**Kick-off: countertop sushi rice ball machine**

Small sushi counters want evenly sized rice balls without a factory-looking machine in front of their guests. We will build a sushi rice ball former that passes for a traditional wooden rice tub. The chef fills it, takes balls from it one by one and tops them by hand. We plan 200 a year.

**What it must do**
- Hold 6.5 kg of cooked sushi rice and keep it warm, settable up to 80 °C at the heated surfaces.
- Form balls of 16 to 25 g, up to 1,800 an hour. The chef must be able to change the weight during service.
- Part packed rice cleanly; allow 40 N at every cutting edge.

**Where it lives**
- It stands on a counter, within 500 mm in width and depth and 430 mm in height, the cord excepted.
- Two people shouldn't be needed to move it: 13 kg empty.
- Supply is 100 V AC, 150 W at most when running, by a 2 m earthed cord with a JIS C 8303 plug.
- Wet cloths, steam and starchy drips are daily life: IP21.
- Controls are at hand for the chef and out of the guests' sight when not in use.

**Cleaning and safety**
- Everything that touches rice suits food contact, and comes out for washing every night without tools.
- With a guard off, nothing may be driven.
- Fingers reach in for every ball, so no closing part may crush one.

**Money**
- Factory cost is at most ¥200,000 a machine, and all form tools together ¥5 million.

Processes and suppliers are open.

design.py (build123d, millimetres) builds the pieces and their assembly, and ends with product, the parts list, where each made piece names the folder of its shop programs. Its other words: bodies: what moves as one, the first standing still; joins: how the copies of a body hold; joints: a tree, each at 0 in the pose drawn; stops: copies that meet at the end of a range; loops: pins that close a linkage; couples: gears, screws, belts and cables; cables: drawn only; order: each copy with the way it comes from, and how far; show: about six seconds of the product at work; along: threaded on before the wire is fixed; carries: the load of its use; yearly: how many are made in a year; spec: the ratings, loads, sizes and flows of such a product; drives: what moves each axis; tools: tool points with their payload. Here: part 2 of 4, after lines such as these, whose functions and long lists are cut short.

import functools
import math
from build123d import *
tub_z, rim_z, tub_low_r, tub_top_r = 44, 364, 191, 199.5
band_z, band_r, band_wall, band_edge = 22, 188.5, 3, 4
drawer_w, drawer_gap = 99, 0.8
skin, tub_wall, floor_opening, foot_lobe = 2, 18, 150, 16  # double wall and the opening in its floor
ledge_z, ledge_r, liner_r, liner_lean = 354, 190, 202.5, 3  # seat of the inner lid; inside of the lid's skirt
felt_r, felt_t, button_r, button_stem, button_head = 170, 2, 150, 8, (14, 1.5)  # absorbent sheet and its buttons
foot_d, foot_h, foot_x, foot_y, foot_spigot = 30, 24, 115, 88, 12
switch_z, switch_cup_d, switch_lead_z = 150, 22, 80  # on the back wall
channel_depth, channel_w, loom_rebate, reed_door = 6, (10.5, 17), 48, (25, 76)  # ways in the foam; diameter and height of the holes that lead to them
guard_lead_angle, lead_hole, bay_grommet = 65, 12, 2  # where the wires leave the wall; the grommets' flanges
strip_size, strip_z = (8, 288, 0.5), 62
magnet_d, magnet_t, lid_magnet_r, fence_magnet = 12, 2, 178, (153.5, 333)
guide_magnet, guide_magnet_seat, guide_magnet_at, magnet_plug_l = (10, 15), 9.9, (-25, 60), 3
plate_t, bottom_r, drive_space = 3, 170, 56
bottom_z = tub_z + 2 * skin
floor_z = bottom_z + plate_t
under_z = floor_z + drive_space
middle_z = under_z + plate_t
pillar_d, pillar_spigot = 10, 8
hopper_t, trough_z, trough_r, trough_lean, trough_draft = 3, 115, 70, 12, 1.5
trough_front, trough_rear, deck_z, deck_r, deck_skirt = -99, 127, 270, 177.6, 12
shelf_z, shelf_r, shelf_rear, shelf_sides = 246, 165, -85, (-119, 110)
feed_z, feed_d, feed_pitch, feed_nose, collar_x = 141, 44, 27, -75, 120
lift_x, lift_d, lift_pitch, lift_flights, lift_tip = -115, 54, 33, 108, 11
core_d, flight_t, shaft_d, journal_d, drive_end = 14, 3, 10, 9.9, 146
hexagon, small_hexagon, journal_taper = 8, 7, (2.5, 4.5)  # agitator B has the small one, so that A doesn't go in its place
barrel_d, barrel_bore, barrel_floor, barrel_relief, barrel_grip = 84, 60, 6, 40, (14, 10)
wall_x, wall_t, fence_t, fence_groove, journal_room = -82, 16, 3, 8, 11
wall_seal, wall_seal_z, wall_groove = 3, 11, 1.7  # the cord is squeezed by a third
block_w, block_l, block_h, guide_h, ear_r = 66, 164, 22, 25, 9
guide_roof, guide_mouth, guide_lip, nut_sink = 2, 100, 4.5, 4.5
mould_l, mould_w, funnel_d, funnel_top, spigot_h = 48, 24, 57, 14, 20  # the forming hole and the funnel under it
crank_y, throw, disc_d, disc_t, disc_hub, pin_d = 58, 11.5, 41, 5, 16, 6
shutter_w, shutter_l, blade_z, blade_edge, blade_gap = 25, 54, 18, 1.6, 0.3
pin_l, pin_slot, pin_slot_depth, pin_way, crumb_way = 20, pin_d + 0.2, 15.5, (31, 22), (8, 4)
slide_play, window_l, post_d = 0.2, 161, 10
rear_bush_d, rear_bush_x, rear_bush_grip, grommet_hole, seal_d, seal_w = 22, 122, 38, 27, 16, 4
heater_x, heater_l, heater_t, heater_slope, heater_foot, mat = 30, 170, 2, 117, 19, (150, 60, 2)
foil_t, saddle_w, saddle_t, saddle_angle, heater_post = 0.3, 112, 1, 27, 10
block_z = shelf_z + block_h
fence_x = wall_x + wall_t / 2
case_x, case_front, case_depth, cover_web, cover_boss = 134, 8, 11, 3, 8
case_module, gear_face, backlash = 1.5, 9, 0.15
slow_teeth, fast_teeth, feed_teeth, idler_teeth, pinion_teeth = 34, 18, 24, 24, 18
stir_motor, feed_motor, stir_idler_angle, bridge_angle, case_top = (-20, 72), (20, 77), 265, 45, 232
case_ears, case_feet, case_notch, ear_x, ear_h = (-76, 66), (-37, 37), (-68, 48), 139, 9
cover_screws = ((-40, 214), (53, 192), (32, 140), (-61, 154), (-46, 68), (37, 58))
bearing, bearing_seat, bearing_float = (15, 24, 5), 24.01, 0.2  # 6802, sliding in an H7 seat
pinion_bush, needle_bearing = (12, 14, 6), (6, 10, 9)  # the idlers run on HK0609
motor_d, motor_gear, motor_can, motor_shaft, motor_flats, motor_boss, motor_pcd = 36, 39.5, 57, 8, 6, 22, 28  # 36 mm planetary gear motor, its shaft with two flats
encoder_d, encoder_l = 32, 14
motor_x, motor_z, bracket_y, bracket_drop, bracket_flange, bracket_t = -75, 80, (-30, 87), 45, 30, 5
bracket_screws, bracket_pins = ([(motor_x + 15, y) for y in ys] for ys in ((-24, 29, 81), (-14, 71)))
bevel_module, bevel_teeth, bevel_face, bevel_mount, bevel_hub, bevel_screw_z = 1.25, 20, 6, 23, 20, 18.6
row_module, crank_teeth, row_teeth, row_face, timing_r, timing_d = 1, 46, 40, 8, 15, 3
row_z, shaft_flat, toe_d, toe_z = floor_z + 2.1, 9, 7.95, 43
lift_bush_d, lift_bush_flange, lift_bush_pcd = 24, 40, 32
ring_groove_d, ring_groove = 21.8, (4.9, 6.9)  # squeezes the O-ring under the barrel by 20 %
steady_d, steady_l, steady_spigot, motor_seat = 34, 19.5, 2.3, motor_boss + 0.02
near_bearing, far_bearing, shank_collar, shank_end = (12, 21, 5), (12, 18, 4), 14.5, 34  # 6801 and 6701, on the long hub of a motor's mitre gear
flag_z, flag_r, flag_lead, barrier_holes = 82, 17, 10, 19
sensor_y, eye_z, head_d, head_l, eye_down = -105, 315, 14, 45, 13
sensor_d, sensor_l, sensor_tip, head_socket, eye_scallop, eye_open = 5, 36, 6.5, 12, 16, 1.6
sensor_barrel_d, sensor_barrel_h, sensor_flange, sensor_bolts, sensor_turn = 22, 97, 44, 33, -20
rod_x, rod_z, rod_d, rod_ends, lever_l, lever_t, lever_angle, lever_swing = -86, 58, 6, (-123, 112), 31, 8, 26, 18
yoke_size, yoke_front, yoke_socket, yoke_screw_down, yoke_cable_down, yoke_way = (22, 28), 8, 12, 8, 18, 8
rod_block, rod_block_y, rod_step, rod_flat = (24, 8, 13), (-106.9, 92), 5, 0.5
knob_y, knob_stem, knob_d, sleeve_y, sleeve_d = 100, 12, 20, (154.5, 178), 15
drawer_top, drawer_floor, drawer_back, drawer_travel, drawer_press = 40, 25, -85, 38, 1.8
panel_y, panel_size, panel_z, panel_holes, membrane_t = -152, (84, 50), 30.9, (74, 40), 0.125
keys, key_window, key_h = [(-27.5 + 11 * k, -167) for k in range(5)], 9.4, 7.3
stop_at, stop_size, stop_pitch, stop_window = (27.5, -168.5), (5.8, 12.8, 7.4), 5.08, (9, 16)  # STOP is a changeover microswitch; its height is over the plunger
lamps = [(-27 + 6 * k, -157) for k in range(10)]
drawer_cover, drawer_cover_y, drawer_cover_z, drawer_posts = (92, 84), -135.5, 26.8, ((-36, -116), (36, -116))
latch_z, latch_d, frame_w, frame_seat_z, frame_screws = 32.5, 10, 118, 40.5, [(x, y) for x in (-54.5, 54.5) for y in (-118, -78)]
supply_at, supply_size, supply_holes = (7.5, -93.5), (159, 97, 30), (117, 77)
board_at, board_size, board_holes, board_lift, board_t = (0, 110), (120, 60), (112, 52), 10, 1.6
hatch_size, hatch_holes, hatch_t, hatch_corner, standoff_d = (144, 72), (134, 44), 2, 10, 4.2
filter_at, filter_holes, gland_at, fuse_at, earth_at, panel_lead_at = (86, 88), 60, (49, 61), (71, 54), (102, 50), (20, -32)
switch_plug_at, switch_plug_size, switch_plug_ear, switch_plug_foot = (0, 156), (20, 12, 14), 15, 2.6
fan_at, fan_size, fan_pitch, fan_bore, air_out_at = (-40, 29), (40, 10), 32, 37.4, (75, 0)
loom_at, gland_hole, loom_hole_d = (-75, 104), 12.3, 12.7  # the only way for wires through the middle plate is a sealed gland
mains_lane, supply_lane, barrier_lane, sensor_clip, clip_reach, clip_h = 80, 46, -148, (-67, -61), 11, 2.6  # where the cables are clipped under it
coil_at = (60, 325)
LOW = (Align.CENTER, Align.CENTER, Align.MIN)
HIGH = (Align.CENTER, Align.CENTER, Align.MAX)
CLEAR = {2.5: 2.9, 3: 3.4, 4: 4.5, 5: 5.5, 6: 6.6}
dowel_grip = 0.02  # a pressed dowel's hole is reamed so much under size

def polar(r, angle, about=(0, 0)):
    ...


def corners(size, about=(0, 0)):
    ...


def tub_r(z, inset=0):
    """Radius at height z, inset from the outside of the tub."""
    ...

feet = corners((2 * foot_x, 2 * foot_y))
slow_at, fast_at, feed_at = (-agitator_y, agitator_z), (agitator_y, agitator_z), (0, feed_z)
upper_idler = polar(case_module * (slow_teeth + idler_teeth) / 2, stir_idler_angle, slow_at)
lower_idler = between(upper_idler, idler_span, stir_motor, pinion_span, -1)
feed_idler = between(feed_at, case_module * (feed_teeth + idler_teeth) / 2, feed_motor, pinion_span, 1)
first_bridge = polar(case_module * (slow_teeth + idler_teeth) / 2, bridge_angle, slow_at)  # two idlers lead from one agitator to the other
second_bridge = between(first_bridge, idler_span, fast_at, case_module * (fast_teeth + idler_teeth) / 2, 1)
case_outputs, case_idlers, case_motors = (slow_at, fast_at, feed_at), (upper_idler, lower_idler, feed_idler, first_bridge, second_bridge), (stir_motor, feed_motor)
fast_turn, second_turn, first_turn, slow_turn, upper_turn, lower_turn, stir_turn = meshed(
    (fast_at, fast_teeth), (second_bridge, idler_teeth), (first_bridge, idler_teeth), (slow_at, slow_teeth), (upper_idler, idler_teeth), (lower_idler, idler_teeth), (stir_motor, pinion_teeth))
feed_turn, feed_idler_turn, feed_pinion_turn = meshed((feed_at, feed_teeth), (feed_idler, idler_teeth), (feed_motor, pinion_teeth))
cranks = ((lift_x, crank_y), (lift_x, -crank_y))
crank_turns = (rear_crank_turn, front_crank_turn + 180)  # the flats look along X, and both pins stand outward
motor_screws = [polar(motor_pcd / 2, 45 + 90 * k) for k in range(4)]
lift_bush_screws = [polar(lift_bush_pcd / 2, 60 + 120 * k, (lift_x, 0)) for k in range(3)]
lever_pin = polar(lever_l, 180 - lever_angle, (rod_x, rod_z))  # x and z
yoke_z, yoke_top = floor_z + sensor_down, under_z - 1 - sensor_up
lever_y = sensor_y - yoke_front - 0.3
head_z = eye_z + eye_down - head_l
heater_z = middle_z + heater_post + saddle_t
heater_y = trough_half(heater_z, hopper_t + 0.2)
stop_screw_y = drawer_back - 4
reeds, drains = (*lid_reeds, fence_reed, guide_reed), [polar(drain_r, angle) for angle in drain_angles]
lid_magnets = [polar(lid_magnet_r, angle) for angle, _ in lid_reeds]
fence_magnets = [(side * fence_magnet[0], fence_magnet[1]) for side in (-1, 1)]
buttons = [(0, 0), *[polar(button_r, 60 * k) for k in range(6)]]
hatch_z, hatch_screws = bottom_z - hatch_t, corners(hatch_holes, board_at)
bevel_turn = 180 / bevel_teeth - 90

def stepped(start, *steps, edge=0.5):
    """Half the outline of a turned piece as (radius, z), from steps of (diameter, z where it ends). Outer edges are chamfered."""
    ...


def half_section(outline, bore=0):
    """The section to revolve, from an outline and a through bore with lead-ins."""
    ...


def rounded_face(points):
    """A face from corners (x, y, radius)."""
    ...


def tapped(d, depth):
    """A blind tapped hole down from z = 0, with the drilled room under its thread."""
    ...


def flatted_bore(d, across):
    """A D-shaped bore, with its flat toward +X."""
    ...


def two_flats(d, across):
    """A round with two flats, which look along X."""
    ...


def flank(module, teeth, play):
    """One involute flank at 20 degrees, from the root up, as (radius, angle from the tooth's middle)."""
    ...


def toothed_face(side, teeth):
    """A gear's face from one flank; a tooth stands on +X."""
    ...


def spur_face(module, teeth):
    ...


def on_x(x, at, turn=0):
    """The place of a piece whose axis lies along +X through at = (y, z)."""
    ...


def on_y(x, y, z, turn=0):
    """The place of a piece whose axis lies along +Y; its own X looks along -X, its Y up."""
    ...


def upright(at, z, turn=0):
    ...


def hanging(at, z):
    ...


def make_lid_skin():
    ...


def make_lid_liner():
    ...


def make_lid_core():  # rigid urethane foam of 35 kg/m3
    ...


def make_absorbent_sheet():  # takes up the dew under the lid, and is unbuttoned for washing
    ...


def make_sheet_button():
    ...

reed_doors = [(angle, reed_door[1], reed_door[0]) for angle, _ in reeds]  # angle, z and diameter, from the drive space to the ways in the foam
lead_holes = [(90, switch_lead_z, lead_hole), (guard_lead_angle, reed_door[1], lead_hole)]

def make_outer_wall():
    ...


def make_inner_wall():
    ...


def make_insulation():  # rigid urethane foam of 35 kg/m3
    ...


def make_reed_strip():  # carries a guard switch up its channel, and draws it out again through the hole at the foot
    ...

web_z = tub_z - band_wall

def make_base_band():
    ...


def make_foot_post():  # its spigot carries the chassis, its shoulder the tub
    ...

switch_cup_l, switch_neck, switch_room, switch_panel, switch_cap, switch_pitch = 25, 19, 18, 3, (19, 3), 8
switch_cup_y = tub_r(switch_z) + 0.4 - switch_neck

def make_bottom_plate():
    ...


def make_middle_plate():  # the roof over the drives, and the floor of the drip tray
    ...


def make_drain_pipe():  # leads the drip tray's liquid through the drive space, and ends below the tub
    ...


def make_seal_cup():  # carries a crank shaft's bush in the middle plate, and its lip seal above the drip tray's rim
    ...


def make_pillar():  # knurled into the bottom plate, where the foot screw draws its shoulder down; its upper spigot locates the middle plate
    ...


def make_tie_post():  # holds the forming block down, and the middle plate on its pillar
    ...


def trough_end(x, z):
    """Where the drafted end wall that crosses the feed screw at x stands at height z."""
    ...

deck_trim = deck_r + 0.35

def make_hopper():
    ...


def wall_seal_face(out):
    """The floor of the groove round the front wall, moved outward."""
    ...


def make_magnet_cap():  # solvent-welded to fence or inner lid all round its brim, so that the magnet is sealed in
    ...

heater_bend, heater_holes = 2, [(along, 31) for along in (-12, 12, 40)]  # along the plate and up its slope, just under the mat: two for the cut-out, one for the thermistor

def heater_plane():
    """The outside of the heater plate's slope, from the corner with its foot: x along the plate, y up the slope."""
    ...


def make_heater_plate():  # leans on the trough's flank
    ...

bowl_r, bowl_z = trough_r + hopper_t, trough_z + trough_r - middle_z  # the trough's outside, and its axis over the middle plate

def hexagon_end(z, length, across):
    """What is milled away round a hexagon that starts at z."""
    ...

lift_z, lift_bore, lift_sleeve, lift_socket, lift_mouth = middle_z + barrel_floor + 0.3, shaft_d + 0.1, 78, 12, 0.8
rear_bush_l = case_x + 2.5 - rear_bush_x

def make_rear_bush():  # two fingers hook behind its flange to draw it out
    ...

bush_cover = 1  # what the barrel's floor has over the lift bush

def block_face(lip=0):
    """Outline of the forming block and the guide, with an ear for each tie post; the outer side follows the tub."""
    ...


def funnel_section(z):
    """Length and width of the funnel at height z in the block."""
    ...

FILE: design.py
def make_forming_block():
    with BuildPart() as block:
        extrude(block_face(), block_h, dir=(0, 0, 1))
        Cylinder(barrel_bore / 2 - 0.1, spigot_h, align=HIGH)
        for z in (-spigot_h, funnel_top):
            with BuildSketch(Plane.XY.offset(z)):
                SlotOverall(*funnel_section(z), rotation=90)
        loft(ruled=True, mode=Mode.SUBTRACT)
        with BuildSketch(Plane.XY.offset(funnel_top)):
            SlotOverall(mould_l, mould_w, rotation=90)
        extrude(amount=block_h, mode=Mode.SUBTRACT)
        with Locations((0, crank_y, block_h), (0, -crank_y, block_h)):
            CounterBoreHole(disc_hub / 2 + 0.1, disc_d / 2 + 0.3, disc_t + 0.3)
        with Locations((0, foot_y), (0, -foot_y)):
            Hole(post_d / 2 + 0.1)
    return block.part


crumb_ways = [side * (window_l - crumb_way[0] - 1) / 2 for side in (-1, 1)]


def make_shutter_guide():  # a roof covers each shutter's back over its whole stroke; the lip holds the front wall down on its seal
    with BuildPart() as guide:
        extrude(block_face(guide_lip), guide_h, dir=(0, 0, 1))
        with Locations((block_w / 2, 0)):
            Box(guide_lip, block_l, deck_z - block_z, align=(Align.MIN, Align.CENTER, Align.MIN), mode=Mode.SUBTRACT)
        for length, high in ((window_l, guide_h - guide_roof), (guide_mouth, guide_h)):
            with BuildSketch():
                RectangleRounded(shutter_w + 2 * slide_play, length, 3.2)
            extrude(amount=high, mode=Mode.SUBTRACT)
        with BuildSketch():  # room for the crank pins, which the shutters' flanks always keep shut against the rice
            with Locations((0, crank_y), (0, -crank_y)):
                RectangleRounded(*pin_way, 3.2)
        extrude(amount=pin_slot_depth, mode=Mode.SUBTRACT)
        with Locations(*[(0, y) for y in crumb_ways]):  # what a shutter's back sweeps up falls out here
            Box(block_w, *crumb_way, align=(Align.MAX, Align.CENTER, Align.MIN), mode=Mode.SUBTRACT)
        with Locations(hanging((0, foot_y), 0), hanging((0, -foot_y), 0)):
            CounterBoreHole(CLEAR[4] / 2, post_d / 2 + 0.1, guide_h - nut_sink - 5)
        with Locations((0, foot_y, guide_h), (0, -foot_y, guide_h)):
            Hole(4.25, nut_sink)  # the thumb nuts sit low, out of the sensor's beam
        with Locations(hanging(guide_magnet_at, 0)):
            Hole(guide_magnet_seat / 2, guide_magnet[1] + magnet_plug_l)
    return guide.part


magnet_plug_outline = stepped(0, (guide_magnet_seat + 0.08, magnet_plug_l), edge=0.3)


def make_magnet_plug():  # pressed in after the guide's magnet, and welded by ultrasound
    with BuildPart() as plug:
        revolve(half_section(magnet_plug_outline), Axis.Z)
    return plug.part


shutter_h, shutter_slot, hollow_r = guide_h - guide_roof - 0.2, crank_y - throw - blade_gap, 16


def shutter_side():
    """The shutter from the side: a blunt blade between two hollows, which round the ball and the column."""
    with BuildSketch() as side:
        with BuildLine():
            lower = TangentArc((0, blade_z - blade_edge / 2), (hollow_r, blade_z - blade_edge / 2 - hollow_r), tangent=(1, 0))
            upper = TangentArc((0, blade_z + blade_edge / 2), (20, shutter_h), tangent=(1, 0))
            Line(lower @ 0, upper @ 0)
            Polyline(lower @ 1, (hollow_r, 0), (shutter_l, 0), (shutter_l, shutter_h), upper @ 1)
        make_face()
    return side.sketch


def make_shutter():  # of one width throughout, so that it opens no pocket to the rice; the crank pin reaches nearly up to the blade, so that the cut doesn't cock it
    with BuildPart() as shutter:
        extrude(Plane.YZ * shutter_side(), shutter_w / 2, both=True)
        with Locations((0, shutter_slot)):
            Box(shutter_w, pin_slot, pin_slot_depth, align=LOW, mode=Mode.SUBTRACT)  # cross slot for the crank pin
    return shutter.part


disc_z, disc_drop, crank_cap = block_z - 0.2 - disc_t, 15, (13, 1)
crank_disc_outline = stepped(-disc_drop, (disc_hub, 0), (disc_d, disc_t))


def make_crank_disc():
    with BuildPart() as disc:
        revolve(half_section(crank_disc_outline), Axis.Z)
        extrude(flatted_bore(*disc_bore), 20, both=True, mode=Mode.SUBTRACT)
        with Locations((0, 0, disc_t)):
            Hole(crank_cap[0] / 2, crank_cap[1])
        with Locations((0, throw)):
            Hole((pin_d - dowel_grip) / 2)
    return disc.part


def make_crank_cap():  # pressed into the crank disc, it keeps rice off the shaft's end
    with BuildPart() as cap:
        Cylinder(crank_cap[0] / 2 + 0.01, crank_cap[1], align=LOW)
    return cap.part


clip_z = floor_z - 6.9
crank_shaft_outline = stepped(toe_z - 1, (toe_d, clip_z), (6, clip_z + 0.75), (toe_d, row_z), (shaft_d - 0.05, disc_z + disc_t - crank_cap[1] - 0.2), edge=0.3)
bevel_notch = tuple(motor_z + bevel_screw_z + side * 2.025 for side in (-1, 1))  # takes the mitre gear's set screw, and so sets its mounting distance
crank_flats = ((row_z - 1, row_z + row_face), (flag_z, flag_z + 8), bevel_notch, (disc_z - disc_drop, disc_z + disc_t))


def make_crank_shaft():
    with BuildPart() as shaft:
        revolve(half_section(crank_shaft_outline), Axis.Z)
        for low, high in crank_flats:
            with Locations((shaft_flat, 0, low)):
                Box(shaft_d, shaft_d, high - low, align=LOW, mode=Mode.SUBTRACT)
    return shaft.part


spindle_shoulder, spindle_top = lift_z + lift_sleeve, lift_z + lift_sleeve + lift_socket + 1.5
spindle_outline = [*stepped(toe_z + 1, (toe_d, row_z), (shaft_d - 0.05, spindle_top))[:-2], (shaft_d / 2 - 0.025, spindle_top - 4.5), (1.5, spindle_top)]


def make_lift_spindle():  # its point finds the lift screw's bore; its lower shoulder takes the rice's thrust down to the bronze bush
    with BuildPart() as spindle:
        revolve(half_section(spindle_outline), Axis.Z)
        add(hexagon_end(spindle_shoulder, 20, hexagon - 0.1), mode=Mode.SUBTRACT)
        with Locations((shaft_flat, 0, bevel_notch[0])):
            Box(shaft_d, shaft_d, bevel_notch[1] - bevel_notch[0], align=LOW, mode=Mode.SUBTRACT)
    return spindle.part


lift_bush_top = plate_t + barrel_floor - bush_cover - 0.2
lift_bush_outline = stepped(motor_z + bevel_mount + 0.2 - under_z, (18, -3), (lift_bush_flange, 0),
                            (lift_bush_d - 0.06, ring_groove[0]), (ring_groove_d, ring_groove[1]), (lift_bush_d - 0.06, lift_bush_top), edge=0.3)


def make_lift_bush():
    with BuildPart() as bush:
        revolve(half_section(lift_bush_outline, shaft_d + 0.05), Axis.Z)
        with Locations((0, 0, lift_bush_top)):
            Hole(seal_d / 2, seal_w)
        with Locations(*[(x - lift_x, y) for x, y in lift_bush_screws]):
            Hole(CLEAR[3] / 2)
    return bush.part


# ---- Gears
def tip_d(module, teeth):
    return module * (teeth + 2)


gear_seat = bearing[0] + 0.01  # m5, in bearings with C3 play
gear_journal = stepped(0, (gear_seat, bearing[2]), (bearing[0] + 2.5, bearing[2] + case_depth), (gear_seat, 2 * bearing[2] + case_depth), edge=0.3)
gear_z, socket_mouth = bearing[2] + 1, 1


def output_gear(teeth, across=hexagon):
    """A gear on its own journals, with the hexagon socket for an agitator or the feed screw."""
    with BuildPart() as gear:
        revolve(half_section(gear_journal), Axis.Z)
        extrude(Plane.XY.offset(gear_z) * spur_face(case_module, teeth), gear_face, dir=(0, 0, 1))
        with BuildSketch():
            RegularPolygon(across / 2, 6, major_radius=False)
        extrude(amount=30, mode=Mode.SUBTRACT)
        Cone(across / 2 + socket_mouth, across / 2 - 0.5, socket_mouth + 0.5, align=LOW, mode=Mode.SUBTRACT)
    return gear.part


def make_slow_gear():
    return output_gear(slow_teeth)


def make_fast_gear():
    return output_gear(fast_teeth, small_hexagon)


def make_feed_gear():
    return output_gear(feed_teeth)


idler_hub, idler_bore, needle_seat, case_idler_z, row_idler_z = 13, 6.1, needle_bearing[1] - dowel_grip, (0.2, 1, 1 + gear_face, case_depth - 0.2), (0.1, row_z - floor_z, 9.9)
pinion_bore, crank_gear_bore, disc_bore = (motor_shaft + 0.2, motor_flats + 0.1), (shaft_d, shaft_flat + 0.03), (shaft_d + 0.05, shaft_flat + 0.05)
pinion_journal, pinion_z = pinion_bush[0] - 0.03, (5, 9.1, 17.9, 23.5)  # its ends and its teeth, from the motor's face
crank_gear_pilot, crank_gear_mouth = 8, shaft_d + 0.8
idler_window, idler_windows = 6.5, [polar(10.5, 60 * k) for k in range(6)]


def make_case_idler():
    with BuildPart() as gear:
        extrude(Plane.XY.offset(case_idler_z[1]) * spur_face(case_module, idler_teeth), gear_face, dir=(0, 0, 1))
        with Locations((0, 0, case_idler_z[0])):
            Cylinder(idler_hub / 2, case_idler_z[3] - case_idler_z[0], align=LOW)
        Hole(needle_seat / 2)
        with Locations(*idler_windows):
            Hole(idler_window / 2)
    return gear.part


def make_pinion():  # its own journals take the teeth's 240 N, since the motor's shaft bears only 60; the two loose flats pass the torque as a pure couple
    low, start, end, high = pinion_z
    with BuildPart() as gear:
        revolve(half_section(stepped(low, (pinion_journal, high), edge=0.2)), Axis.Z)
        extrude(Plane.XY.offset(start) * spur_face(case_module, pinion_teeth), end - start, dir=(0, 0, 1))
        extrude(two_flats(*pinion_bore), high, mode=Mode.SUBTRACT)
    return gear.part


def make_crank_gear():  # a pin through its small hole and the bottom plate times it while the deck goes on
    with BuildPart() as gear:
        extrude(spur_face(row_module, crank_teeth), row_face, dir=(0, 0, 1))
        extrude(flatted_bore(*crank_gear_bore), row_face, mode=Mode.SUBTRACT)
        with Locations((0, 0, row_face)):
            CounterSinkHole(crank_gear_pilot / 2, crank_gear_mouth / 2, counter_sink_angle=90)
        with Locations((0, timing_r)):
            Hole(timing_d / 2)
    return gear.part


def make_row_idler():
    low, teeth, top = row_idler_z
    with BuildPart() as gear:
        extrude(Plane.XY.offset(teeth) * spur_face(row_module, row_teeth), top - teeth, dir=(0, 0, 1))
        with Locations((0, 0, low)):
            Cylinder(idler_hub / 2, teeth - low, align=LOW)
        Hole(idler_bore / 2)
    return gear.part


def case_face(ears):
    """Outline of the gear case in Y and Z; the ears stand on the middle plate."""
    left, right, top = case_notch[0] + 4, case_notch[1] - 4, middle_z + ear_h
    ear = lambda y, root, upper: [(root, middle_z, 3.5), (y, middle_z, 1), (y, top, 1), (upper, top, 3.5)]
    right_side = ear(case_ears[1] + 6, right, right) if ears else []
    left_side = ear(case_ears[0] - 6, left, left - 4)[::-1] if ears else [(left - 4, top + 6, 8), (left, top, 8)]
    return rounded_face([(-43, floor_z, 3), (right, floor_z, 3), *right_side, (right, 146, 8), (59, 160, 10), (59, case_top, 30), (left - 4, case_top, 44), *left_side, (left, 85, 10)])


def case_room():
    with BuildSketch() as room:
        for at, teeth in (*zip(case_outputs, (slow_teeth, fast_teeth, feed_teeth)), *[(at, idler_teeth) for at in case_idlers]):
            with Locations(at):
                Circle(tip_d(case_module, teeth) / 2 + 1.5)
        with Locations(*case_motors):
            Circle(motor_d / 2)
        Polygon(slow_at, upper_idler, lower_idler, stir_motor, feed_motor, feed_idler, feed_at, fast_at, second_bridge, first_bridge, align=None)
    return room.sketch


case_t, idler_pin_seat, pinion_boss = case_front + case_depth, 6, 22
case_motor_screws = [(y + u, z + v) for y, z in case_motors for u, v in motor_screws]


def make_gear_case():  # its own Z runs along the feed screw
    with BuildPart() as case:
        extrude(case_face(True), case_t, dir=(0, 0, 1))
        extrude(Plane.XY.offset(case_front) * case_room(), case_depth, dir=(0, 0, 1), mode=Mode.SUBTRACT)
        with Locations(*[(*at, case_front) for at in case_outputs]):
            CounterBoreHole(10, bearing_seat / 2, bearing[2])
        with Locations(*[(*at, case_front) for at in case_idlers]):
            CounterBoreHole(2.85, 3 - dowel_grip / 2, idler_pin_seat, idler_pin_seat + 0.55)
        with Locations(*[hanging(at, 0) for at in case_motors]):
            CounterBoreHole(pinion_bush[1] / 2, motor_seat / 2, 3)
        with Locations(*[(*at, case_front) for at in case_motor_screws]):
            CounterBoreHole(CLEAR[3] / 2, 3, 3.2)
        with Locations(*[(*at, case_t) for at in cover_screws]):
            add(tapped(3, 7), mode=Mode.SUBTRACT)
        with Locations(*[Location((y, floor_z, case_front / 2), (90, 0, 0)) for y in case_feet]):
            add(tapped(4, 7), mode=Mode.SUBTRACT)
        with Locations(*[Location((y, middle_z + ear_h / 2, ear_x - case_x), (90, 0, 0)) for y in case_ears]):
            Cylinder(CLEAR[3] / 2, ear_h, mode=Mode.SUBTRACT)
    return case.part


def make_gear_cover():
    with BuildPart() as cover:
        extrude(case_face(False), cover_web, dir=(0, 0, 1))
        with Locations(*case_outputs):
            Cylinder(15, cover_boss, align=LOW)
            Cylinder(bearing_seat / 2, bearing[2] + bearing_float, align=LOW, mode=Mode.SUBTRACT)
            Cylinder(10, bearing[2] + 1, align=LOW, mode=Mode.SUBTRACT)
        with Locations(*case_motors):
            Cylinder(pinion_boss / 2, cover_boss, align=LOW)
            Cylinder(pinion_bush[1] / 2, pinion_bush[2], align=LOW, mode=Mode.SUBTRACT)
        with Locations(*case_idlers):
            Hole(3.02)
        with Locations(*cover_screws):
            Hole(CLEAR[3] / 2)
    return cover.part


bracket_place = hanging((motor_x - bracket_t, 0), under_z)  # its own Z points down, from the angle's corner
bracket_motors = [(0, -y, under_z - motor_z) for y in (0, crank_y)]
bracket_screw_holes, bracket_pin_holes = ([(x - motor_x + bracket_t, -y, 0) for x, y in places] for places in (bracket_screws, bracket_pins))


def make_motor_bracket():  # a stock angle, dowelled under the middle plate; each bore centres a motor from one side and its steady from the other
    with BuildPart() as bracket:
        with Locations((0, -bracket_y[1])):
            Box(bracket_flange, bracket_y[1] - bracket_y[0], bracket_t, align=Align.MIN)
            Box(bracket_t, bracket_y[1] - bracket_y[0], bracket_drop, align=Align.MIN)
        with Locations(*[on_x(bracket_t, at[1:]) for at in bracket_motors]):
            Hole(motor_seat / 2, bracket_t)
            with Locations(*motor_screws):
                Hole(CLEAR[3] / 2, bracket_t)
        with Locations(*bracket_screw_holes):
            Hole(CLEAR[3] / 2)
        with Locations(*bracket_pin_holes):
            Hole(2.01)
    return bracket.part


steady_outline = stepped(-steady_spigot, (motor_boss - 0.01, 0), (steady_d, steady_l), edge=0.3)
steady_foot = motor_x - bracket_t - lift_x  # from the gear's apex
shank_start = steady_foot - steady_l
steady_bores = ((near_bearing[1] + 0.02, steady_l - near_bearing[2]), (19, steady_foot - shank_end + far_bearing[2] + 1), (far_bearing[1] + 0.01, 0.5))  # diameter, and z of its floor
steady_way = motor_shaft + 2


def make_bevel_steady():  # two ball bearings, 14 apart, take the teeth's 150 N off the motor's shaft; the larger one takes the thrust
    with BuildPart() as steady:
        revolve(half_section(steady_outline), Axis.Z)
        with Locations((0, 0, steady_l)):
            for d, floor in steady_bores:
                Hole(d / 2, steady_l - floor)
            CounterSinkHole(near_bearing[1] / 2, steady_bores[0][0] / 2 + 0.3, 1, 90)
        Hole(steady_way / 2)
        with Locations(*motor_screws):
            Hole(CLEAR[3] / 2)
    return steady.part


flag_hub, flag_bore, flag_screw_z, flag_insert = 23, 10.3, 4.5, (4, 4)


def make_home_flag():  # one edge of its half-round vane passes the light barrier just before the shutters are shut, the other just before they are open
    with BuildPart() as flag:
        Cylinder(flag_hub / 2, 10, align=LOW)
        with BuildSketch(Plane.XZ.rotated((0, 0, -flag_lead))):
            Polygon((8, 7), (flag_r + 1, 7), (flag_r + 1, 19), (flag_r - 1, 19), (flag_r - 1, 10), (8, 10), align=None)
        revolve(axis=Axis.Z, revolution_arc=180)
        Hole(flag_bore / 2)
        with Locations(on_x(0, (0, flag_screw_z))):
            Cylinder(flag_insert[0] / 2, flag_hub, align=LOW, mode=Mode.SUBTRACT)  # for the set screw's brass insert
    return flag.part


# ---- Ball height sensor
sensor_barrel_outline = stepped(-plate_t - 1, (16, 0), (sensor_flange, 5), (sensor_barrel_d, sensor_barrel_h), (head_d, shelf_z + 2 - middle_z))  # its neck stands through the shelf


def sensor_flange_face():
    return rounded_face([(27, 0, 4.2), (0, 12.5, 11.2), (-27, 0, 4.2), (0, -12.5, 11.2)])


def make_sensor_barrel():
    with BuildPart() as barrel:
        revolve(half_section(sensor_barrel_outline, shaft_d + 0.1), Axis.Z)
        extrude(sensor_flange_face(), shelf_z, both=True, mode=Mode.INTERSECT)
        with GridLocations(sensor_bolts, 0, 2, 1):
            Hole(CLEAR[3] / 2)
    return barrel.part


sensor_post_z = yoke_top - yoke_socket
sensor_post_l = round(head_z + head_socket - sensor_post_z, 1)


def make_sensor_post():
    with BuildPart() as post:
        Cylinder(shaft_d / 2, sensor_post_l, align=LOW)
        Hole(shaft_d / 2 - 1)
    return post.part


def make_sensor_head():  # opaque; the sensor is sealed in it, and its lens looks out bare through the scallop
    with BuildPart() as head:
        Cylinder(head_d / 2, head_l, align=LOW)
        fillet(head.edges().sort_by(Axis.Z)[-1], 6)
        with Locations(hanging((0, 0), 0)):
            CounterBoreHole(sensor_d / 2 + 0.1, shaft_d / 2 + 0.1, head_socket, head_l - eye_down + sensor_tip)
        with Locations(on_x(0, (eye_open + eye_scallop / 2, head_l - eye_down))):
            Hole(eye_scallop / 2)
    return head.part


yoke_h, yoke_slot_z = round(yoke_top - yoke_z, 2), round(lever_pin[1] - yoke_z, 2)


def yoke_face():
    """Its fork straddles a pillar, which keeps the sensor looking at the ball."""
    with BuildSketch() as face:
        with Locations((0, -yoke_front)):
            RectangleRounded(*yoke_size, 3, align=(Align.CENTER, Align.MIN))
        with Locations((0, -foot_y - sensor_y + pillar_d / 2)):
            SlotCenterToCenter(pillar_d, pillar_d + 0.4, rotation=90, mode=Mode.SUBTRACT)
    return face.sketch


def make_yoke():  # the lever's pin runs in its slot; its underside is the lower stop
    with BuildPart() as yoke:
        extrude(yoke_face(), yoke_h, dir=(0, 0, 1))
        with Locations((0, 0, yoke_h)):
            CounterBoreHole(yoke_way / 2, shaft_d / 2 + 0.05, yoke_socket, yoke_cable_down + yoke_way / 2 + 0.5)
        with Locations((0, -yoke_front, yoke_slot_z)):
            Box(yoke_size[0], 10, 4.1, mode=Mode.SUBTRACT)
        with Locations(on_x(0, (0, yoke_h - yoke_cable_down))):
            Cylinder(yoke_way / 2 - 0.25, yoke_size[0], align=LOW, mode=Mode.SUBTRACT)  # the sensor's cable and its plug leave here
        with Locations(on_x(0, (0, yoke_h - yoke_screw_down))):
            Cylinder(1.5, yoke_size[0], align=HIGH, mode=Mode.SUBTRACT)
    return yoke.part


def lever_face():
    """Its heel meets the bottom plate when the sensor stands highest."""
    heel, heel_r = 9.5, 3.5
    heel_angle = 180 - lever_angle - lever_swing + math.degrees(math.asin((rod_z - floor_z - heel_r) / heel))
    with BuildSketch() as face:
        for at, r in (((0, 0), 6.5), ((lever_l, 0), 4.5), (polar(heel, heel_angle), heel_r)):
            with Locations(at):
                Circle(r)
        make_hull()
    return face.sketch


def make_lever():
    with BuildPart() as lever:
        extrude(lever_face(), lever_t, dir=(0, 0, 1))
        Hole(rod_step / 2)
        with Locations((lever_l, 0)):
            Hole(2 - dowel_grip / 2)
        with Locations(Location((0, 0, lever_t / 2), (90, 0, 0))):
            Cylinder(1.5, 10, align=LOW, mode=Mode.SUBTRACT)
    return lever.part


rod_clip_y = rod_block_y[0] + rod_block[1] / 2
rod_l = rod_ends[1] - rod_ends[0]
rod_outline = stepped(0, (rod_step, lever_y - rod_ends[0]), (rod_d, rod_clip_y - rod_ends[0]), (5, rod_clip_y + 0.75 - rod_ends[0]), (rod_d, rod_l), edge=0.15)
rod_flats = ((0, 9, rod_step / 2 - rod_flat), (rod_l - 11, rod_l, rod_d / 2 - rod_flat))  # from, to, and how far from the axis


def make_cross_rod():  # the lever lies against its step, which sets the wave spring's length
    with BuildPart() as rod:
        revolve(half_section(rod_outline), Axis.Z)
        for low, high, left in rod_flats:
            with Locations((0, -left - rod_d / 2, low)):
                Box(rod_d, rod_d, high - low, align=LOW, mode=Mode.SUBTRACT)
    return rod.part


def make_rod_block():
    with BuildPart() as block:
        Box(*rod_block, align=LOW)
        with GridLocations(16, 0, 2, 1):
            Hole(CLEAR[3] / 2)
        with Locations(on_y(0, 0, rod_z - floor_z)):
            Hole(rod_d / 2 + 0.05)
    return block.part


knob_neck = sleeve_y[1] + 0.5 - knob_y
knob_outline = stepped(0, (knob_stem, knob_neck), (knob_d, knob_neck + 14), edge=0.8)


def make_knob():
    with BuildPart() as knob:
        revolve(half_section(knob_outline), Axis.Z)
        Cylinder(rod_d / 2 + 0.025, rod_ends[1] + 1 - knob_y, align=LOW, mode=Mode.SUBTRACT)
        with Locations(Location((0, 0, 6), (90, 0, 0))):
            Cylinder(1.5, knob_stem, align=LOW, mode=Mode.SUBTRACT)
        with Locations(on_y(0, 0, knob_neck + 7)):
            Hole(2 - dowel_grip / 2)
    return knob.part


# ---- Control drawer
drawer_bosses, stop_pilot = corners(panel_holes, (0, panel_y)), 10.5
drawer_pilots = ((drawer_bosses, panel_z + board_t, 1.7, drawer_top - panel_z - board_t), (drawer_posts, drawer_cover_z + 1, 1.7, 7))


def drawer_face(inset=0):
    with BuildSketch() as face:
        Circle(band_r - 0.2 - inset)
        with Locations((0, drawer_back - inset * 8 / 3)):
            Rectangle(drawer_w - 2 * inset, 200, align=(Align.CENTER, Align.MAX), mode=Mode.INTERSECT)
        fillet(face.vertices(), 3.2 if inset else 0.6)
    return face.sketch


def make_drawer():  # hollow from below; only its front shows
    with BuildPart() as drawer:
        extrude(Plane.XY.offset(band_z) * drawer_face(), drawer_top - band_z)
        Cylinder(band_r - 3.2, drawer_floor, align=LOW, mode=Mode.SUBTRACT)
        extrude(Plane.XY.offset(band_z) * drawer_face(3), drawer_top - 2 - band_z, mode=Mode.SUBTRACT)
        for places, z, pilot, depth in drawer_pilots:
            with Locations(*[(*at, z) for at in places]):
                Cylinder(3.5, drawer_top - 1 - z, align=LOW)
                Cylinder(pilot / 2, depth, align=LOW, mode=Mode.SUBTRACT)
        with Locations(*keys):
            Hole(key_window / 2)
        with BuildSketch(Plane.XY.offset(drawer_top)):
            with Locations(stop_at):
                RectangleRounded(*stop_window, 2.7)
        extrude(amount=-2, mode=Mode.SUBTRACT)
        with Locations(*lamps):
            Hole(1.5)
        with Locations((0, stop_screw_y, drawer_floor)):
            Cylinder(1.15, stop_pilot, align=LOW, mode=Mode.SUBTRACT)
        with Locations((panel_lead_at[0], drawer_back - 4, drawer_floor)):
            Box(6.5, 10, 8, align=LOW, mode=Mode.SUBTRACT)  # way for the cable
    return drawer.part


stop_bar_y, panel_way_z = stop_screw_y - drawer_travel - 2.75, latch_z - 1.5


def make_drawer_frame():
    side, back = drawer_w / 2 + 0.4, drawer_back + 4
    with BuildPart() as frame:
        with Locations((0, back + 8, band_z)):
            Box(frame_w, 99, web_z - 0.5 - band_z, align=(Align.CENTER, Align.MAX, Align.MIN))
            Box(frame_w, 61, bottom_z - band_z, align=(Align.CENTER, Align.MAX, Align.MIN))
        with Locations((0, back, drawer_floor - 0.3)):
            Box(2 * side, 120, drawer_top + 0.8 - drawer_floor, align=(Align.CENTER, Align.MAX, Align.MIN), mode=Mode.SUBTRACT)
            Box(2 * side - 12, 120, 40, align=(Align.CENTER, Align.MAX, Align.MIN), mode=Mode.SUBTRACT)
        with Locations((0, stop_bar_y, band_z)):
            Box(2 * side - 12, back - stop_bar_y, 5, align=(Align.CENTER, Align.MIN, Align.MIN), mode=Mode.SUBTRACT)
        with Locations((-35, back, latch_z), (35, back, latch_z)):
            Box(10, 4 - drawer_press, 10, align=(Align.CENTER, Align.MAX, Align.CENTER))  # stops for the press that frees the latch
        with Locations(on_y(0, back, latch_z)):
            Cylinder(8, 45, align=LOW)
            Cylinder(latch_d / 2, 45, align=LOW, mode=Mode.SUBTRACT)  # reamed to size for the latch's ribbed barrel
        with Locations(on_y(panel_lead_at[0], back, panel_way_z)):
            Cylinder(4.5, 8, align=LOW, mode=Mode.SUBTRACT)
        with Locations(*[hanging(at, band_z) for at in frame_screws]):
            CounterBoreHole(CLEAR[2.5] / 2, 2.75, frame_seat_z - band_z)
    return frame.part


def make_drawer_cover():
    with BuildPart() as cover:
        with BuildSketch():
            RectangleRounded(*drawer_cover, 4)
            with Locations(*[(x, y - drawer_cover_y) for x, y in drawer_posts]):
                Circle(1.25, mode=Mode.SUBTRACT)
        extrude(amount=1)
    return cover.part


def make_key_membrane():
    with BuildPart() as membrane:
        with BuildSketch() as outline:
            Circle(band_r - 5)
            with Locations((0, panel_y + 26)):
                Rectangle(84, 100, align=(Align.CENTER, Align.MAX), mode=Mode.INTERSECT)
            fillet(outline.vertices(), 3)
        extrude(amount=membrane_t)
    return membrane.part


def bare_board(size, holes, hole_d):
    with BuildPart() as board:
        with BuildSketch():
            RectangleRounded(*size, 2)
            with Locations(*corners(holes)):
                Circle(hole_d / 2, mode=Mode.SUBTRACT)
        extrude(amount=board_t)
    return board.part


def make_panel_board():
    return bare_board(panel_size, panel_holes, 2.7)


def make_controller_board():
    return bare_board(board_size, board_holes, 3.2)


# ---- Bought parts: their outsides, in the sizes that they are sold in
def make_screw(standard, d, length):
    """Cap, button, countersunk, pan head or set screw; the shank points to -Z."""
    r = d / 2
    head = {"ISO4762": lambda: [(r, 0), (0.75 * d + 0.5, 0), (0.75 * d + 0.5, 0.9 * d), (0.67 * d + 0.5, d)],
            "ISO7380": lambda: [(r, 0), (0.95 * d, 0), (0.95 * d, 0.08 * d), (0.75 * d, 0.36 * d), (0.4 * d, 0.55 * d)],
            "TAPPING": lambda: [(r, 0), (0.95 * d, 0), (0.95 * d, 0.45 * d), (0.6 * d, 0.8 * d)],
            "ISO10642": lambda: [(r, -0.62 * d), (1.12 * d, 0)],
            "ISO4026": lambda: [(r, 0)]}[standard]()
    with BuildPart() as screw:
        revolve(half_section([(0.76 * r, -length), (r, 0.12 * d - length), *head]), Axis.Z)
        with BuildSketch(Plane.XY.offset(head[-1][1])):
            RegularPolygon((0.25 if standard == "ISO4026" else 0.32) * d, 6, major_radius=False)
        extrude(amount=-0.4 * d, mode=Mode.SUBTRACT)
    return screw.part


def make_nut(d, across, h):
    with BuildPart() as nut:
        with BuildSketch():
            RegularPolygon(across / 2, 6, major_radius=False)
            Circle(d / 2, mode=Mode.SUBTRACT)
        extrude(amount=h)
    return nut.part


def make_turned(start, *steps, bore=0, edge=0.3):
    """A pin, bush, ring, washer or seal."""
    with BuildPart() as part:
        revolve(half_section(stepped(start, *steps, edge=edge)), Axis.Z)
        if bore:
            Hole(bore / 2)
    return part.part


def make_e_clip(groove, outside):
    with BuildPart() as clip:
        with BuildSketch():
            Circle(outside / 2)
            Circle(groove / 2, mode=Mode.SUBTRACT)
            Rectangle(outside, 0.85 * groove, align=(Align.MIN, Align.CENTER), mode=Mode.SUBTRACT)
        extrude(amount=0.7)
    return clip.part


def make_grommet(hole, bore, panel):
    with BuildPart() as grommet:
        with Locations((0, 0, 0), (0, 0, -panel - 2)):
            Cylinder(hole / 2 + 2, 2, align=LOW)
        fillet(grommet.edges(), 0.8)
        Cylinder(hole / 2, panel, align=HIGH)
        Hole(bore / 2 + 0.5)
        with Locations((0, 0, -panel / 2)):
            Cylinder(hole / 2, 2)  # the sealing lip
        Hole(bore / 2)
    return grommet.part


def make_bay_grommet(hole, bore, flange, closed=0):
    """Pushed into the inner wall from the drive space, with its tapered lip first; closed: the skin of a blind one."""
    r, lip = hole / 2, (flange - hole) / 4
    with BuildPart() as grommet:
        Cylinder(flange / 2, bay_grommet, align=LOW)
        fillet(grommet.edges().sort_by(Axis.Z)[-1], 0.8)
        revolve(half_section([(r - 0.5, -skin - bay_grommet), (r + lip, -skin - 0.5), (r + lip, -skin), (r, -skin), (r, 0)]), Axis.Z)
        with Locations((0, 0, bay_grommet - closed)):
            Cylinder(bore / 2, 10, align=HIGH, mode=Mode.SUBTRACT)
    return grommet.part


def make_snap_bushing():  # pushed in from one side; its six fingers give
    r = loom_hole_d / 2
    with BuildPart() as bushing:
        revolve(half_section([(r - 0.3, -8.7), (r + 0.45, -plate_t - 0.6), (r + 0.45, -plate_t - 0.1), (r, -plate_t - 0.1), (r, 0), (7.35, 0), (7.35, 1), (6.8, 1.6)], 9.5), Axis.Z)
        with PolarLocations(0, 3):
            Box(2 * loom_hole_d, 1.5, 10, align=HIGH, mode=Mode.SUBTRACT)
    return bushing.part


def make_o_ring(bore, cord):
    with BuildPart() as ring:
        Torus((bore + cord) / 2, cord / 2)
    return ring.part


def make_cable_clip():
    with BuildPart() as clip:
        with BuildSketch(Plane.XZ):
            Rectangle(clip_reach + 5, clip_h, align=Align.MIN)
            with Locations((0, 4.2)):
                Circle(4.2)
                Circle(3, mode=Mode.SUBTRACT)
        extrude(amount=5, both=True)
        fillet(clip.edges().filter_by(Axis.Z).group_by(Axis.X)[-1], 4)
        with Locations((clip_reach, 0)):
            Hole(CLEAR[3] / 2)
    return clip.part


def make_wave_washer():  # three turns of three waves, crest to crest, drawn 0.1 into each face that it presses
    rims = [Edge.make_spline([(*polar(r, a), 0.225 + 0.325 * math.cos(math.radians(3 * a))) for a in range(0, 360, 15)], periodic=True) for r in (3.2, 6)]
    with BuildPart() as washer:
        for k in range(3):
            with Locations(upright((0, 0), 0.85 * k, 60 * k)):
                add(Solid.extrude(Face.make_surface_from_curves(*rims), (0, 0, 0.25)))
    return washer.part

def make_wall_seal():
    with BuildPart() as seal:
        with BuildSketch():
            add(wall_seal_face(wall_seal))
            add(wall_seal_face(0), mode=Mode.SUBTRACT)
        extrude(amount=wall_seal, dir=(0, 0, 1))
    return seal.part


def make_deck_seal():  # its channel grips the edge of the hopper's skirt, drawn 0.2 into it; its thin lip is drawn 0.4 into the tub's wall
    edge, t, inside = deck_z - deck_skirt, 0.5, deck_trim - hopper_t + 0.25
    tip = tub_r(edge + 10, tub_wall) + 0.4
    with BuildPart() as seal:
        with BuildSketch(Plane.XZ):
            Polygon((inside - 1, edge - 1), (deck_trim + t, edge - 1), (deck_trim + t, edge + 6), (tip, edge + 10), (tip - t, edge + 10), (deck_trim, edge + 6), (deck_trim, edge),
                    (inside, edge), (inside, edge + 5), (inside - 1, edge + 5), align=None)
        revolve(axis=Axis.Z)
    return seal.part


def make_bowl_mat():
    half = math.degrees(mat[1] / 2 / (bowl_r + saddle_t))
    with BuildPart() as foil:
        with BuildSketch(Plane.YZ):
            with BuildLine():
                inside, outside = (CenterArc((0, bowl_z), r, 270 - half, 2 * half) for r in (bowl_r + saddle_t, bowl_r + saddle_t + foil_t))
                for end in (0, 1):
                    Line(inside @ end, outside @ end)
            make_face()
        extrude(amount=mat[0] / 2, both=True)
    return foil.part


def make_heater_post():
    with BuildPart() as post:
        with BuildSketch():
            RegularPolygon(4, 6, major_radius=False)
        extrude(amount=heater_post)
        Cylinder(1.5, 4, align=HIGH)
        with Locations((0, 0, heater_post)):
            Hole(1.5, 6)
    return post.part


def make_fan():
    side, high = fan_size
    with BuildPart() as fan:
        with BuildSketch():
            RectangleRounded(side, side, 3.4)
            Circle(fan_bore / 2, mode=Mode.SUBTRACT)
            Circle(10.5)
            with GridLocations(fan_pitch, fan_pitch, 2, 2):
                Circle(1.75, mode=Mode.SUBTRACT)
        extrude(amount=high)
        with Locations((0, 0, high)):
            with PolarLocations(14.5, 3, 90):
                Box(9.5, 3.8, 2, align=HIGH)  # struts
        with Locations((0, 0, 4)):
            with PolarLocations(13.5, 7):
                Box(8, 9, 0.8, rotation=(35, 0, 0))  # blades
    return fan.part


def make_switch_plug():
    with BuildPart() as plug:
        Box(*switch_plug_size, align=LOW)
        with BuildSketch():
            with Locations((-switch_plug_ear / 2, 0)):
                SlotCenterToCenter(switch_plug_ear, 8)
            with Locations((-switch_plug_ear, 0)):
                Circle(CLEAR[3] / 2, mode=Mode.SUBTRACT)
        extrude(amount=switch_plug_foot)
    return plug.part


def make_reed_switch():
    with BuildPart() as reed:
        Box(6, 23, 5, align=(Align.CENTER, Align.MIN, Align.MIN))
    return reed.part


def make_foot():
    with BuildPart() as foot:
        Cone(foot_d / 2 - 3.5, foot_d / 2, foot_h, align=LOW)
        fillet(foot.edges().sort_by(Axis.Z)[0], 2)
        with Locations(hanging((0, 0), 0)):
            CounterBoreHole(2.65, 5, foot_h / 2)
    return foot.part


motor_end, motor_tag = -motor_gear - motor_can, 11.8
encoder_plug = (0, 7, motor_end - encoder_l - 4.5)


def make_motor(encoder=False):
    with BuildPart() as motor:
        revolve(half_section(stepped(motor_end - 2, (11.5, motor_end), (motor_d - 0.4, -motor_gear), (motor_d, 0), (motor_boss, 2.5))), Axis.Z)
        if encoder:
            with Locations((0, 0, motor_end)):
                Cylinder(encoder_d / 2, encoder_l, align=HIGH)
            with Locations(encoder_plug):
                Box(15, 5, 5, align=LOW)  # six-way plug, for motor and encoder
        else:
            with Locations((motor_tag, 0, motor_end - 2.5), (-motor_tag, 0, motor_end - 2.5)):
                Box(0.5, 3.2, 7)  # terminals
        with Locations(*motor_screws):
            Cylinder(1.5, 7, align=HIGH, mode=Mode.SUBTRACT)
        Cylinder(motor_shaft / 2 + 0.05, 14, mode=Mode.SUBTRACT)
    return motor.part


def make_motor_shaft():
    with BuildPart() as shaft:
        revolve(half_section(stepped(-7, (motor_shaft, 20), edge=0.4)), Axis.Z)
        with Locations(*[(side * (motor_flats + motor_shaft) / 2, 0, 5) for side in (-1, 1)]):
            Box(motor_shaft, motor_shaft, 15, align=LOW, mode=Mode.SUBTRACT)
    return shaft.part


@functools.cache
def bevel_body(*hub):
    """A straight mitre gear, with the apex of its cones at the origin; hub: steps of (diameter, z where it ends) toward +Z."""
    pitch, slope = bevel_module * bevel_teeth / 2, math.sqrt(0.5)
    back = [(r * slope, 2 * pitch - r * slope, a / slope) for r, a in flank(bevel_module, bevel_teeth / slope, backlash)]
    section = lambda z: toothed_face([(r * z / h, a) for r, h, a in back], bevel_teeth).face().moved(Pos(0, 0, z))
    toe, (root, tip) = 1 - bevel_face * slope / pitch, (back[0][:2], back[-1][:2])
    inner = (root[0] - 0.6, root[1] + 0.6)
    with BuildPart() as gear:
        add(Solid.make_loft([section(z).outer_wire() for z in (6, 15)], ruled=True))
        with BuildSketch(Plane.XZ):
            Polygon((0, inner[1] * toe), (inner[0] * toe, inner[1] * toe), ((tip[0] + 0.5) * toe, (tip[1] - 0.5) * toe), (tip[0] + 0.5, tip[1] - 0.5), inner, (0, inner[1]), align=None)
        revolve(axis=Axis.Z, mode=Mode.INTERSECT)
        revolve(half_section(stepped(inner[1] - 0.3, *hub, edge=0.3)), Axis.Z)
    return gear.part


def make_motor_bevel():
    with BuildPart() as gear:
        add(bevel_body((shank_collar, shank_start), (near_bearing[0] + 0.01, shank_end)))
        extrude(two_flats(*pinion_bore), shank_end, mode=Mode.SUBTRACT)
    return gear.part


def make_shaft_bevel():
    with BuildPart() as gear:
        add(bevel_body((bevel_hub, bevel_mount)))
        Hole(shaft_d / 2)
        with Locations(on_x(0, (0, bevel_screw_z))):
            Cylinder(2, bevel_hub, align=LOW, mode=Mode.SUBTRACT)
    return gear.part


supply_ends = [(supply_size[0] / 2 - 8.5, -40.75 + 9.5 * k, 19.5) for k in range(7)]  # live, neutral, earth, minus twice, plus twice


def make_supply():
    length, width, high = supply_size
    with BuildPart() as supply:
        with Locations((-8.5, 0)):
            Box(length - 17, width, high, align=LOW)
        Box(length, width, 1.5, align=LOW)
        with Locations((supply_ends[0][0] - 1, supply_ends[3][1])):
            Box(15, 68, 17, align=LOW)
            with GridLocations(0, 9.5, 1, 8):
                Box(15, 1.5, 25, align=LOW)
        with Locations(*supply_ends):
            Cylinder(3.3, 2.5, align=HIGH)
        with Locations((-8.5, 0, high)):
            with GridLocations(8, 0, 16, 1):
                Box(3.5, 72, 2, mode=Mode.SUBTRACT)  # vents
        with Locations(*corners(supply_holes)):
            Cylinder(1.5, 2.2, align=LOW, mode=Mode.SUBTRACT)
    return supply.part


def make_filter():
    with BuildPart() as box:
        Box(30, 46, 22, align=LOW)
        with BuildSketch():
            SlotCenterToCenter(filter_holes, 9, rotation=90)
            with GridLocations(0, filter_holes, 1, 2):
                Circle(1.7, mode=Mode.SUBTRACT)
        extrude(amount=1.5)
        with Locations((0, 0, 22)):
            with GridLocations(16, 32, 2, 2):
                Box(4.8, 0.8, 7, align=LOW)
    return box.part


def make_fuse_holder():
    with BuildPart() as holder:
        revolve(half_section(stepped(-11, (13, -3), (16, 0), (12, 10), (10, 26))), Axis.Z)
        with Locations((-3, 0, 26), (3, 0, 26)):
            Box(0.5, 4.8, 6, align=LOW)
    return holder.part


def make_gland():
    with BuildPart() as gland:
        revolve(half_section(stepped(-8, (12, 5.5), (16.7, 22), edge=1.2)), Axis.Z)
        with BuildSketch():
            RegularPolygon(7.5, 6, major_radius=False)
        extrude(amount=3.5)
        Hole(3.2)
    return gland.part


def make_toggle_switch():
    with BuildPart() as switch:
        revolve(half_section(stepped(-3, (6, 5), (3.2, 14.7))), Axis.Z)
        with Locations((0, 0, -3)):
            Box(13, 8, 10, align=HIGH)
        with Locations((-switch_pitch / 2, 0, -13), (switch_pitch / 2, 0, -13)):
            Box(2, 0.8, 5.1, align=HIGH)
    return switch.part


def make_plug():  # JIS C 8303, flat blades and earth pin
    with BuildPart() as plug:
        with BuildSketch():
            RectangleRounded(26, 27, 6)
        extrude(amount=26)
        with Locations((0, 0, 26)):
            Cone(7, 4.5, 20, align=LOW)
        with Locations((-6.35, 5.2), (6.35, 5.2)):
            Box(1.5, 6.35, 17.5, align=HIGH)
        with Locations((0, -6.7)):
            Cylinder(2.4, 20.6, align=HIGH)
    return plug.part


def make_ring_tag(d, barrel):
    """A ring terminal, or a thermistor that is potted in one."""
    with BuildPart() as tag:
        Cylinder(d, 0.8, align=LOW)
        Box(8, 3.6, 0.8, align=(Align.MIN, Align.CENTER, Align.MIN))
        with Locations(on_x(7, (0, 2.1))):
            Cylinder(2.1, barrel, align=LOW)
        Hole(d / 2 + 0.15)
    return tag.part


def make_cut_out():
    with BuildPart() as thermostat:
        with BuildSketch():
            SlotOverall(32, 8)
            with GridLocations(heater_holes[1][0] - heater_holes[0][0], 0, 2, 1):
                Circle(1.7, mode=Mode.SUBTRACT)
        extrude(amount=0.6)
        revolve(half_section(stepped(0, (17, 4.5), (15, 11))), Axis.Z)
        with Locations((-4, 0, 11), (4, 0, 11)):
            Box(0.8, 6.3, 9, align=LOW)
    return thermostat.part


def make_heater_mat():
    with BuildPart() as sheet:
        with BuildSketch():
            RectangleRounded(*mat[:2], 4)
        extrude(amount=mat[2])
    return sheet.part


def make_light_barrier():
    with BuildPart() as barrier:
        Box(13, 7, 14, align=HIGH)
        Box(7, barrier_holes + 7, 2, align=HIGH)
        with Locations((0, 0, -4)):
            Box(5, 8, 10, align=HIGH, mode=Mode.SUBTRACT)
        with GridLocations(0, barrier_holes, 1, 2):
            Hole(1.6)
    return barrier.part


def make_latch_barrel():
    with BuildPart() as barrel:
        revolve(half_section(stepped(-76, (latch_d + 0.08, 0), (12.5, 0.6), edge=0.25)), Axis.Z)
        with Locations((0, 0, 0.6)):
            Hole(3.35, 74)
    return barrel.part


# ---- Places of what is turned or leans
def out_of(place, *at):
    """A point of a placed piece, in the product."""
    return tuple((place * Pos(*at)).position)


def screw_in(place, at, way):
    """The place of a screw at a point of a placed piece, its head toward way."""
    return place * Location(Plane(at, z_dir=way))


def in_channel(angle, z):
    """A place on the floor of a channel in the foam: its Y runs up the channel, its Z toward the rice."""
    floor = Plane((0, tub_r(z, tub_wall - skin) + channel_depth, z), x_dir=(1, 0, 0), z_dir=(0, tub_z - rim_z, tub_top_r - tub_low_r))
    return Rot(0, 0, angle - 90) * Location(floor)


def in_bay(angle, z):
    """A place on the inner wall, its Z toward the drive space."""
    return in_channel(angle, z) * Pos(0, 0, channel_depth + skin)


strip_places, reed_places = [in_channel(angle, strip_z) for angle, _ in reeds], [in_channel(*at) * Pos(0, 0, strip_size[2]) for at in reeds]
teeth_x = case_x + case_front
drives = [on_x(collar_x, at, turn) for at, turn in zip(case_outputs, (slow_turn, fast_turn, feed_turn))]
output_places = [place * Pos(0, 0, teeth_x - bearing[2] - collar_x) for place in drives]
idler_places = [on_x(teeth_x, at, turn) for at, turn in zip(case_idlers, (upper_turn, lower_turn, feed_idler_turn, first_turn, second_turn))]
bearing_places = [place * Pos(0, 0, z) for place in output_places for z in (0, bearing[2] + case_depth)]
rear_motors = [on_x(case_x, at) for at in case_motors]
rear_shafts = [on_x(case_x, at, turn) for at, turn in zip(case_motors, (stir_turn, feed_pinion_turn))]
front_motors = [on_x(motor_x, (y, motor_z)) * Rot(0, 180, 0) for y in (0, crank_y)]
motor_bevels = [on_x(lift_x, (y, motor_z), bevel_turn) for y in (0, crank_y)]
front_shafts = [place * Pos(0, 0, motor_x - lift_x) * Rot(180, 0, 0) for place in motor_bevels]
shank_bearings = [[place * Pos(0, 0, z) for place in motor_bevels] for z in (shank_start, shank_end - far_bearing[2])]
magnet_places = [*[upright(at, ledge_z + fence_t) for at in lid_magnets], *[on_x(fence_x + fence_t / 2, at) for at in fence_magnets]]
guide_magnet_place = upright((lift_x + guide_magnet_at[0], guide_magnet_at[1]), block_z)
crank_places = [upright(at, 0, turn) for at, turn in zip(cranks, crank_turns)]
shaft_bevels = [upright(at, motor_z) for at in ((lift_x, 0), cranks[0])]
heater_places = [upright((heater_x, side * heater_y), heater_z, 90 - 90 * side) for side in (1, -1)]
slopes = [place * Location(heater_plane()) for place in heater_places]
mat_places, saddle_place = [slope * Pos(0, heater_slope - 5 - mat[1] / 2) for slope in slopes], upright((heater_x, 0), middle_z)
cut_out_place = slopes[0] * Pos(0, heater_holes[0][1])
probe_screws = [slopes[0] * Pos(*at) for at in heater_holes]
thermistor_place = probe_screws[2]
lever_place, knob_place = on_y(rod_x, lever_y - lever_t, rod_z, lever_angle), on_y(rod_x, knob_y, rod_z, lever_angle)
yoke_place = upright((lift_x, sensor_y), yoke_z)
switch_place = on_y(0, switch_cup_y + switch_cup_l, switch_z)
latch_place = on_y(0, drawer_back + 4, latch_z) * Rot(180, 0, 0)
plug_place = Location(Plane((coil_at[0], coil_at[1] + 25, 13.5), x_dir=(0, 1, 0), z_dir=(1, 0, 0))) * Pos(0, 0, -25)
board_z, sensor_z = hatch_z + board_lift, eye_z + sensor_tip - sensor_l
earth_place = upright(earth_at, floor_z + 3.2, 200)

# The controller's sockets, in its own X and Y
sockets = {"lift": (-44, -22), "shutter": (-26, -22), "feed": (-8, -22), "stir": (10, -22), "supply": (40, -22),
           "sensor": (-45, 23), "home": (-35, 23), "panel": (-21, 23), "thermistor": (-8, 23), "fan": (2, 23), "guards": (12, 23), "encoder": (24, 24), "heater": (38, 23)}
panel_socket = (20, 17)

if __name__ == "__main__":
    foot, foot_post, foot_screw = make_foot(), make_foot_post(), make_screw("ISO4762", 5, 50)
    pillar, tie_post, standoff, cable_clip = make_pillar(), make_tie_post(), make_turned(0, (standoff_d, board_lift), bore=3, edge=0.1), make_cable_clip()
    button_3x5, button_3x6, button_3x8, button_3x12, button_3x30 = (make_screw("ISO7380", 3, length) for length in (5, 6, 8, 12, 30))
    button_4x8, button_6x12 = make_screw("ISO7380", 4, 8), make_screw("ISO7380", 6, 12)
    frame_screw, cap_3x10, cap_3x16 = make_screw("ISO4762", 2.5, 10), make_screw("ISO4762", 3, 10), make_screw("ISO4762", 3, 16)
    sunk_3x5, set_4x5, set_3x4 = make_screw("ISO10642", 3, 5), make_screw("ISO4026", 4, 5), make_screw("ISO4026", 3, 4)
    board_screw, drawer_screw = make_screw("TAPPING", 2.2, 6.5), make_screw("TAPPING", 2.9, 9.5)
    nut_3, nut_4, nut_5, nut_12 = make_nut(3, 5.5, 2.4), make_nut(4, 7, 3.2), make_nut(5, 8, 4.7), make_nut(12, 18, 5)
    toe_bush, plain_bush = make_turned(-6, (12.03, 0), (16, 2), bore=8), make_turned(-6, (12.05, 0), (18, 1), bore=10.03)
    journal_bush, bevel_steady = make_turned(1 - pinion_bush[2], (pinion_bush[1] + 0.05, 0), (20, 1), bore=pinion_bush[0] + 0.03), make_bevel_steady()
    inner_ring, outer_ring = make_turned(0, (17.9, bearing[2]), bore=bearing[0]), make_turned(0, (bearing[1], bearing[2]), bore=18)
    lip_seal, loom_grommet, wall_grommet = make_turned(0, (seal_d, seal_w), bore=journal_d), make_snap_bushing(), make_grommet(grommet_hole, rear_bush_d - 0.8, hopper_t + 1)
    motor, motor_shaft_piece, motor_bevel, shaft_bevel = make_motor(), make_motor_shaft(), make_motor_bevel(), make_shaft_bevel()
    pinion, case_idler, row_idler, crank_gear = make_pinion(), make_case_idler(), make_row_idler(), make_crank_gear()
    crank_shaft, crank_disc, crank_cap_piece, shutter, rear_bush = make_crank_shaft(), make_crank_disc(), make_crank_cap(), make_shutter(), make_rear_bush()
    crank_pin, idler_pin, small_pin = make_turned(0, (pin_d, pin_l), edge=0.6), make_turned(0, (6, 20), edge=0.6), make_turned(0, (4, 12), edge=0.4)
    idler_stud, crank_clip, thumb_nut = make_turned(-9.5, (5, 0), (6, 10), (10, 14.5)), make_e_clip(6, 12), make_turned(0, (8, 5.2), (16, 9.2), bore=4)
    heater_plate, heater_mat, insulating_post, rod_block_piece = make_heater_plate(), make_heater_mat(), make_heater_post(), make_rod_block()
    reed_strip, reed_switch, magnet, sheet_button = make_reed_strip(), make_reed_switch(), make_turned(0, (magnet_d, magnet_t), edge=0.15), make_sheet_button()
    feed_pin, bracket_pin, gland, drain_pipe = make_turned(0, (4, core_d), edge=0.4), make_turned(0, (4, 8), edge=0.4), make_gland(), make_drain_pipe()
    near_inner, near_outer = make_turned(0, (14.9, near_bearing[2]), bore=near_bearing[0]), make_turned(0, near_bearing[1:], bore=15)
    far_inner, far_outer = make_turned(0, (14.4, far_bearing[2]), bore=far_bearing[0], edge=0.2), make_turned(0, far_bearing[1:], bore=14.5, edge=0.2)
    door_grommet, lead_grommet, seal_cup, magnet_cap_piece = make_bay_grommet(reed_door[0], 19, 31, 0.8), make_bay_grommet(lead_hole, 8, 16), make_seal_cup(), make_magnet_cap()
    needles = make_turned(0, (needle_bearing[1], needle_bearing[2]), bore=needle_bearing[0] + 0.04)
    assembly = Compound(children=[
        Location() * make_outer_wall(),  # Outer wall-1
        Location() * make_insulation(),  # Insulation-1
        Location() * make_inner_wall(),  # Inner wall-1
        Location() * make_base_band(),  # Base band-1
        *[place * reed_strip for place in strip_places],  # Reed strip
        *[place * reed_switch for place in reed_places],  # Reed switch
        *[in_bay(angle, z) * door_grommet for angle, z, _ in reed_doors],  # Door grommet
        *[in_bay(angle, z) * lead_grommet for angle, z, _ in lead_holes],  # Lead grommet
        Location() * make_lid_skin(),  # Lid skin-1
        Location() * make_lid_core(),  # Lid core-1
        Location() * make_lid_liner(),  # Lid liner-1
        Pos(0, 0, rim_z - felt_t) * make_absorbent_sheet(),  # Absorbent sheet-1
        *[hanging(at, rim_z) * sheet_button for at in buttons],  # Sheet button
        *[upright(at, 0) * foot for at in feet],  # Foot
        *[upright(at, foot_h) * foot_post for at in feet],  # Foot post
        *[hanging(at, foot_h / 2) * foot_screw for at in feet],  # Foot screw
        Pos(0, 0, bottom_z) * make_bottom_plate(),  # Bottom plate-1
        *[upright(at, floor_z) * pillar for at in feet],  # Pillar
        Pos(0, 0, under_z) * make_middle_plate(),  # Middle plate-1
        *[upright(at, middle_z) * tie_post for at in feet[:2]],  # Tie post
        *[upright(at, middle_z) * button_6x12 for at in feet[2:]],  # Pillar screw
        Location() * make_hopper(),  # Hopper-1
        Location() * make_deck_seal(),  # Deck seal-1
        *[on_x(trough_end(trough_rear, at[1]) + hopper_t + 0.5, at) * wall_grommet for at in case_outputs],  # Wall grommet
        *[on_x(rear_bush_x, at) * rear_bush for at in case_outputs],  # Rear bush
        *[on_x(rear_bush_x + rear_bush_l - seal_w, at) * lip_seal for at in case_outputs],  # Lip seal
